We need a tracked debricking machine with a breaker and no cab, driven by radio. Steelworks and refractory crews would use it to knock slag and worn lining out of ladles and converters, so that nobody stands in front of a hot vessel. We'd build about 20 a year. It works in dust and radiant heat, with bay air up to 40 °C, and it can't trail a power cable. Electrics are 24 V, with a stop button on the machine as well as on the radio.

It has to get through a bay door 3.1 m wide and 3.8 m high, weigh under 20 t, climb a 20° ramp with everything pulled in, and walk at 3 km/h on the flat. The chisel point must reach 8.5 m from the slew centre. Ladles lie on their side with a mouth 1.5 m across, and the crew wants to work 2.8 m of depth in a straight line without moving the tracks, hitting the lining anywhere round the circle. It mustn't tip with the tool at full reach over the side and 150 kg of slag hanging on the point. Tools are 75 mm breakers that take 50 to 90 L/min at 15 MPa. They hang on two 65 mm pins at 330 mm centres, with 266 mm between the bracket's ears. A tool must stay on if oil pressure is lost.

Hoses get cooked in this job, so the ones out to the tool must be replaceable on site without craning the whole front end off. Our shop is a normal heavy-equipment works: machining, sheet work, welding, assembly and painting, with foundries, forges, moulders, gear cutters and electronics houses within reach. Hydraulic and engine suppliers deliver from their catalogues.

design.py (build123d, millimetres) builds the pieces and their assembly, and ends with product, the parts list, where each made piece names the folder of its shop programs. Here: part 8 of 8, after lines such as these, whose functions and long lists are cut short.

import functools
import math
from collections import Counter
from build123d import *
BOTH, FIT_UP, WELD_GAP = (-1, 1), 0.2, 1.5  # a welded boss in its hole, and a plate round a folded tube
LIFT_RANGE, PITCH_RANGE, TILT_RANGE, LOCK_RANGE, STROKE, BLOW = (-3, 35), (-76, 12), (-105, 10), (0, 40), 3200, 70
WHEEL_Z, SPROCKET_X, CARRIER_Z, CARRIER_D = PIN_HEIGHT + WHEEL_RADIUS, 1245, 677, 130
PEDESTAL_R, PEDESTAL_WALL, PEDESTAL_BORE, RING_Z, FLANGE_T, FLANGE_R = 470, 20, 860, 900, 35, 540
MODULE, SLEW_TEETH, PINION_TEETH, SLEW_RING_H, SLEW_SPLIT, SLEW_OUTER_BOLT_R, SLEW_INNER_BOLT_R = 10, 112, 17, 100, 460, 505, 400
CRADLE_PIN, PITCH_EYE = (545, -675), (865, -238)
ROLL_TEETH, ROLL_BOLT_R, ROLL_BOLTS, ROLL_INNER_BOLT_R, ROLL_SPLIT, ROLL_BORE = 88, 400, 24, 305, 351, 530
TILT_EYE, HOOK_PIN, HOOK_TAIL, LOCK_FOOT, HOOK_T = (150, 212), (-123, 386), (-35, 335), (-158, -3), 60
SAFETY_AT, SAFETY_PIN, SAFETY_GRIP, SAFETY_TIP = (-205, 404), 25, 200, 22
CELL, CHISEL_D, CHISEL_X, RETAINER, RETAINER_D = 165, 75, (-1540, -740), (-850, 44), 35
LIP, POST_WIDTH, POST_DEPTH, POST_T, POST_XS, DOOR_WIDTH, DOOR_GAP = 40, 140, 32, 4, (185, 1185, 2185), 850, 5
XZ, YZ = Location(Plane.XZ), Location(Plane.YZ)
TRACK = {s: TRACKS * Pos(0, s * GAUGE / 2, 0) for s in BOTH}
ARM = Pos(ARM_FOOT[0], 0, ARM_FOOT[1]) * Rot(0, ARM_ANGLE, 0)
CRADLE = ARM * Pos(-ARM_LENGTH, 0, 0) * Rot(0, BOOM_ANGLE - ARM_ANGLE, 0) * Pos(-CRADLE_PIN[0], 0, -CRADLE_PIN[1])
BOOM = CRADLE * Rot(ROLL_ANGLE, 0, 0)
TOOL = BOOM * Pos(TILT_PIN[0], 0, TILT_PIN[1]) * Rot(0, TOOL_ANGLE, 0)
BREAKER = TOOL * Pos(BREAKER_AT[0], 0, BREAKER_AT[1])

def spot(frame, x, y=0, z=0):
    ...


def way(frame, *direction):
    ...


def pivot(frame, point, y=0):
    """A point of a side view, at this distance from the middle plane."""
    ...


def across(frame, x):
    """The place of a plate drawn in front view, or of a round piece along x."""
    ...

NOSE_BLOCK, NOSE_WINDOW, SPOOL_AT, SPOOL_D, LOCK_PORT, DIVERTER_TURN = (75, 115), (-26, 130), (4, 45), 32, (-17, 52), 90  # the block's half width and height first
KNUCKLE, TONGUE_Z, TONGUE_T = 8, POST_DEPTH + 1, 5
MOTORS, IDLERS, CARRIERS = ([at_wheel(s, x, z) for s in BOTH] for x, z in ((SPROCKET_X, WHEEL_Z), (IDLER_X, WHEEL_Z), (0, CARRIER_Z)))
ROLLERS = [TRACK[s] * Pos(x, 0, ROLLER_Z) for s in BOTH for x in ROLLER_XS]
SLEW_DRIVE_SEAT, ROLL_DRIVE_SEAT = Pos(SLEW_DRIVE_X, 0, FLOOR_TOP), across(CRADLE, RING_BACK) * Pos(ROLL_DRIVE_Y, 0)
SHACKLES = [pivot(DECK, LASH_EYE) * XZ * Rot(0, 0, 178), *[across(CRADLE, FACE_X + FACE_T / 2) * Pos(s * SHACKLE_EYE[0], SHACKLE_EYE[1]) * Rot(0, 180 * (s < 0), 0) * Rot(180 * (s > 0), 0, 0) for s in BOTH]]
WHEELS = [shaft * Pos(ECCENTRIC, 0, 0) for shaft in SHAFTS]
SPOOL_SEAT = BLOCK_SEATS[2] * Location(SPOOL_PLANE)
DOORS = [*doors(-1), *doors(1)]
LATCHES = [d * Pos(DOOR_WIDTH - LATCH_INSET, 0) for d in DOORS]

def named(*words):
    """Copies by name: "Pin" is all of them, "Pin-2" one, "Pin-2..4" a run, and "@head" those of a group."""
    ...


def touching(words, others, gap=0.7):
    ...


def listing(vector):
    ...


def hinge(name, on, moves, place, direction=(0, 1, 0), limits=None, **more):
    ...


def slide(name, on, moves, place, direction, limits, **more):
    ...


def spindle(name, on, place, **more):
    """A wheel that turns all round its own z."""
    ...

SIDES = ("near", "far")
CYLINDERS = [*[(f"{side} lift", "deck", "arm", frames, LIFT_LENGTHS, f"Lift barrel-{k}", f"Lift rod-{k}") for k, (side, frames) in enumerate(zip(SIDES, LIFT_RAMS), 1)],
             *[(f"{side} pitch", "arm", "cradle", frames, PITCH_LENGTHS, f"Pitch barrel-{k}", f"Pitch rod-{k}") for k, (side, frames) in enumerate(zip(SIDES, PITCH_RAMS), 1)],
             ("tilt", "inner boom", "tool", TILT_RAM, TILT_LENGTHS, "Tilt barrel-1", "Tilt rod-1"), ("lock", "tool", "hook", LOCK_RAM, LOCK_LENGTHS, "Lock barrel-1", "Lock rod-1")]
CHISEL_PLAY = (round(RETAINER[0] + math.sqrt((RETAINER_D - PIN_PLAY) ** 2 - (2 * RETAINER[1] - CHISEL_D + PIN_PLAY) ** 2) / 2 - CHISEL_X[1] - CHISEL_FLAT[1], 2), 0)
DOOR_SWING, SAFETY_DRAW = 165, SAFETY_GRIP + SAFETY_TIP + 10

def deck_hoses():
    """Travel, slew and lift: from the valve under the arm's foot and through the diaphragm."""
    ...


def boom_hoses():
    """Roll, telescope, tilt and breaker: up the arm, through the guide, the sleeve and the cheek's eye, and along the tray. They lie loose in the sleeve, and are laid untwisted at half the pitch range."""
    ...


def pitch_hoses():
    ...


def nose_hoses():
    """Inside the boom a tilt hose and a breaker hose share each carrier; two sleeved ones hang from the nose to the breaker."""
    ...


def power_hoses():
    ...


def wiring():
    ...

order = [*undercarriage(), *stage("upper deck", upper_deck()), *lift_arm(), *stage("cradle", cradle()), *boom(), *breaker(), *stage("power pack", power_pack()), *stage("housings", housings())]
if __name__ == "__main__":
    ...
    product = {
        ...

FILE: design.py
        "joints": [
            *[hinge(f"{side} track", "frame", f"{side} sprocket", pivot(TRACK[s], (SPROCKET_X, WHEEL_Z)), (0, -1, 0)) for s, side in zip(BOTH, SIDES)],
            hinge("slew", "frame", "deck", Pos(0, 0, RING_Z), (0, 0, 1)),
            hinge("lift", "deck", "arm", ARM, limits=LIFT_RANGE),
            hinge("pitch", "arm", "cradle", pivot(CRADLE, CRADLE_PIN), limits=PITCH_RANGE),
            hinge("roll", "cradle", "outer boom", BOOM, (1, 0, 0)),
            slide("telescope", "outer boom", "inner boom", BOOM, (-1, 0, 0), (0, STROKE)),
            hinge("tilt", "inner boom", "tool", TOOL, limits=TILT_RANGE),
            spindle("diverter", "inner boom", SPOOL_SEAT, limits=(0, DIVERTER_TURN), holds_by=["Nose block-1", "Diverter spool-1"]),
            slide("safety pin", "tool", "safety pin", pivot(TOOL, SAFETY_AT), (0, 1, 0), (0, SAFETY_DRAW), comes_out=True),
            hinge("lock", "tool", "hook", pivot(TOOL, HOOK_PIN), limits=LOCK_RANGE, after={"safety pin": SAFETY_DRAW, "diverter": DIVERTER_TURN}),
            slide("blow", "tool", "piston", across(BREAKER, CHISEL_X[1]), (0, 0, 1), (0, BLOW)),
            slide("chisel", "tool", "chisel", across(BREAKER, CHISEL_X[1]), (0, 0, 1), CHISEL_PLAY, holds_by="load"),
            *[hinge(f"{name} barrel", foot, f"{name} barrel", frames[0]) for name, foot, _, frames, *_ in CYLINDERS],
            *[slide(f"{name} rod", f"{name} barrel", f"{name} rod", frames[0], (1, 0, 0), (shut - posed, full - posed)) for name, _, _, frames, (posed, shut, full), *_ in CYLINDERS],
            spindle("slew pinion", "deck", SLEW_DRIVE_SEAT), spindle("roll pinion", "cradle", ROLL_DRIVE_SEAT),
            *[spindle(f"{side} {kind}", "frame", place) for kind, places in (("idler", IDLERS), ("upper roller", CARRIERS)) for side, place in zip(SIDES, places)],
            *[spindle(f"lower roller {k}", "frame", place * XZ) for k, place in enumerate(ROLLERS, 1)],  # the chain turns these and the upper rollers
            *[spindle(f"boom roller {k}", "outer boom", place) for k, place in enumerate(WHEELS, 1)],
            *[spindle(f"shackle {k}", body, place, slack=True) for k, (body, place) in enumerate(zip(("deck", "cradle", "cradle"), SHACKLES), 1)],
            *[hinge(f"latch {k}", f"door {k}", f"latch {k}", place, (0, 0, 1), holds_by=[f"Door latch-{k}", f"Latch spindle-{k}"]) for k, place in enumerate(LATCHES, 1)],  # a quarter turn, stopped inside the latch
            *[hinge(f"door {k}", "deck", f"door {k}", place * Pos(-DOOR_GAP / 2, 0, KNUCKLE), (0, -1, 0), (0, DOOR_SWING), after={f"latch {k}": 90}, holds_by="hand") for k, place in enumerate(DOORS, 1)]],
        "loops": [{"between": [f"{name} rod", eye], "at": listing(frames[1].position), "axis": listing(way(frames[1], 0, 1, 0))} for name, _, eye, frames, *_ in CYLINDERS],
        "stops": [
            *[{"joint": f"{name} rod", "at": round(end - lengths[0], 2), "between": [barrel, eye]} for name, *_, lengths, barrel, eye in CYLINDERS for end in lengths[1:2 if name == "lock" else 3]],
            *[{"joint": joint, "at": 0, "between": ["Coupler hook-1", "Bracket pin-2"]} for joint in ("lock", "lock rod")],  # the wedge stops the cylinder short of its stroke's end
            {"joint": "safety pin", "at": 0, "between": ["Safety pin-1", "Far coupler side-1"]},
            *[{"joint": "diverter", "at": end, "between": ["Diverter spool-1", "Nose block-1"]} for end in (0, DIVERTER_TURN)],
            *[{"joint": "telescope", "at": end, "between": ["Telescope barrel-1", "Telescope rod-1"]} for end in (0, STROKE)],
            *[{"joint": f"door {k}", "at": 0, "between": touching([leaf], ["Door stop"])[0]} for k, leaf in enumerate(named("Near door", "Far door"), 1)],
            {"joint": "blow", "at": 0, "between": ["Breaker piston-1", "Chisel-1"]}, {"joint": "blow", "at": BLOW, "between": ["Breaker piston-1", "Back head-1"]},
            {"joint": "chisel", "at": CHISEL_PLAY[0], "between": ["Chisel-1", "Retaining pin-1"]}, {"joint": "chisel", "at": 0, "between": ["Chisel-1", "Thrust bush-1"]}],
        "couples": [  # each chain runs link by link with its sprocket, and its idler slides on the recoil spring; both are drawn still
            {"follows": "slew pinion", "drive": "slew", "ratio": SLEW_TEETH / PINION_TEETH, "between": ["Slew pinion-1", "Slew gear ring-1"]},
            {"follows": "roll pinion", "drive": "roll", "ratio": -ROLL_TEETH / PINION_TEETH, "between": ["Roll pinion-1", "Roll gear ring-1"]},
            *[{"follows": f"{side} idler", "drive": f"{side} track", "between": [f"Idler wheel-{k}", f"Sprocket-{k}"], "belt": f"Track chain-{k}"} for k, side in enumerate(SIDES, 1)],
            *[{"follows": f"boom roller {k}", "drive": "telescope", "between": touching([f"Boom roller-{k}"], ["Boom rail"])[0], "friction": True} for k in range(1, len(WHEELS) + 1)]],
        # Rated at 25 MPa and peak at 30 MPa, a cylinder with its lever as drawn and the way that bears the load; lock and blow at 15 MPa.
        # A cylinder's brake is its holding valve
        "drives": [
            *[{"joint": f"{side} track", "by": [f"Travel motor-{k}", f"Travel hub-{k}"], "rated": 24000, "peak": 29000, "speed": 170, "brake": True} for k, side in enumerate(SIDES, 1)],
            {"joint": "slew", "by": ["Slew drive-1", "Slew pinion-1"], "rated": 45000, "peak": 56000, "speed": 60, "brake": True},
            {"joint": "lift", "by": ["Lift barrel-1", "Lift rod-1"], "rated": 390000, "peak": 470000, "speed": 10, "brake": True},
            {"joint": "pitch", "by": ["Pitch barrel-1", "Pitch rod-1"], "rated": 220000, "peak": 265000, "speed": 12, "brake": True},  # 124 kN m with the boom right down
            {"joint": "roll", "by": ["Roll drive-1", "Roll pinion-1"], "rated": 16000, "peak": 20000, "speed": 72, "brake": True},
            {"joint": "telescope", "by": ["Telescope barrel-1", "Telescope rod-1"], "rated": 62000, "peak": 75000, "speed": 300, "brake": True},  # drawing in; it pushes with 76 kN, at its relief's 12 MPa
            {"joint": "tilt", "by": ["Tilt barrel-1", "Tilt rod-1"], "rated": 28000, "peak": 33000, "speed": 45, "brake": True},  # 15 kN m with the tool right down
            {"joint": "lock", "by": ["Lock barrel-1", "Lock rod-1"], "rated": 2500, "peak": 3500, "speed": 30, "brake": True},
            {"joint": "blow", "by": ["Cylinder block-1", "Breaker piston-1"], "rated": 11000, "peak": 13000, "speed": 8000}],  # the cell's own valve reverses it as long as oil flows
        "tools": [{"on": "Chisel-1", "at": listing(spot(BREAKER, CHISEL_X[0])), "payload_kg": 150}],  # the breaker is the payload and is drawn; this is slag that hangs on its point
        "spec": {"volts": 24, "grams": 18_000_000},
        # Oil: up to 2 x 245 L/min or 30 MPa from the twin pump, 20 L/min at 3 MPa from the pilot pump; 1 m/s in the suction hose. The valve's load signal sets both regulators.
        #   One valve section feeds each motor or pair of cylinders: travel through the centre union; slew, lift, pitch and roll by hoses; telescope, tilt and breaker through the tail union.
        #   The telescope is fed by two hoses from the union to its rod's head. Brakes open on line pressure. The travel motors shift up on pilot pressure, and down by themselves under load.
        #   The telescope's section is limited to the relief's 12 MPa going out, and opens both hoses to the tank in neutral: the relief also gives way when tracks or arm force the boom in.
        #   The diverter on the nose gives the breaker's section either to the breaker or to the coupler's lock. To change tools it is turned to the lock, which shuts the breaker's ports;
        #   the section's second way then opens the hook, once the safety pin is drawn, and its first way shuts it. In work both of the lock's lines are shut, and its check valve keeps 15 MPa on the hook.
        #   Oil returns through its own cooler and the filter at 4 m/s; the pump and the motors have case drains to the tank.
        #   Hoses end in stud ends, SAE flange heads or band clamps, and are drawn without them
        # 24 V: two 12 V batteries in series, charged by the engine's 55 A alternator; isolator, 400 A fuse and 70 mm2 leads to the starter (300 A), earth return through the deck.
        #   Control supply: from the isolator's 15 A fuse to the valve board, fused there at 10 A, and back by a 2.5 mm2 lead to the batteries' minus post. 5 V, 0.3 A: the board's step-down converter, for processor and CAN.
        #   Pilot solenoids, 18 of 0.7 A (one of each pair at a time), and pilot shut-off, 0.7 A: a low-side switch each, by the valve harness to the valve's junction box.
        #   Starter relay and fuel solenoid, 0.7 A each; coolant and pilot pressure senders: engine harness. The engine's governor, fed from the starter's terminal, takes its speed by a CAN cable. The oil tank's level and temperature sender: a four-core cable of its own.
        #   Beacon (0.4 A) and travel alarm (0.25 A): a switch and a cable each. Radio receiver: supply, CAN and its stop contact in one cable; a coaxial one to the roof aerial.
        #   The stop button and the receiver's stop contact lie in series with the coil of the board's relay, which feeds all solenoids.
        #   Oil cooler's fans, 21 A: from the isolator's 30 A fuse by a 6 mm2 lead to their relay and thermostat, and an earth lead to the deck.
        #   No axis has an encoder.
        # Air: the fan on the engine's belt draws 2.6 m3/s from behind through the cooler pack (78 kW, 27 K), past the engine and out by the louvres. The oil cooler takes 27 kW with 1.5 m3/s (16 K).
        "cables": [*deck_hoses(), *pitch_hoses(), *boom_hoses(), *nose_hoses(), *power_hoses(), *wiring()],
        "order": order,
        "show": [
            {"move": {"near track": 90, "far track": 90, "slew": 25}, "seconds": 1},
            {"move": {"lift": 22, "pitch": -38, "telescope": 1800}, "seconds": 1.4},
            {"move": {"tilt": -60, "roll": 25}, "seconds": 0.9},
            *[{"move": {"blow": piston, "chisel": chisel}, "seconds": 0.12} for _ in range(4) for piston, chisel in ((BLOW, 0), (0, CHISEL_PLAY[0]))],
            {"move": {"roll": 180, "pitch": -15, "chisel": 0}, "seconds": 1},
            {"move": {"slew": 0, "lift": 0, "pitch": 0, "roll": 360, "telescope": 0, "tilt": 0}, "seconds": 1.4}]}
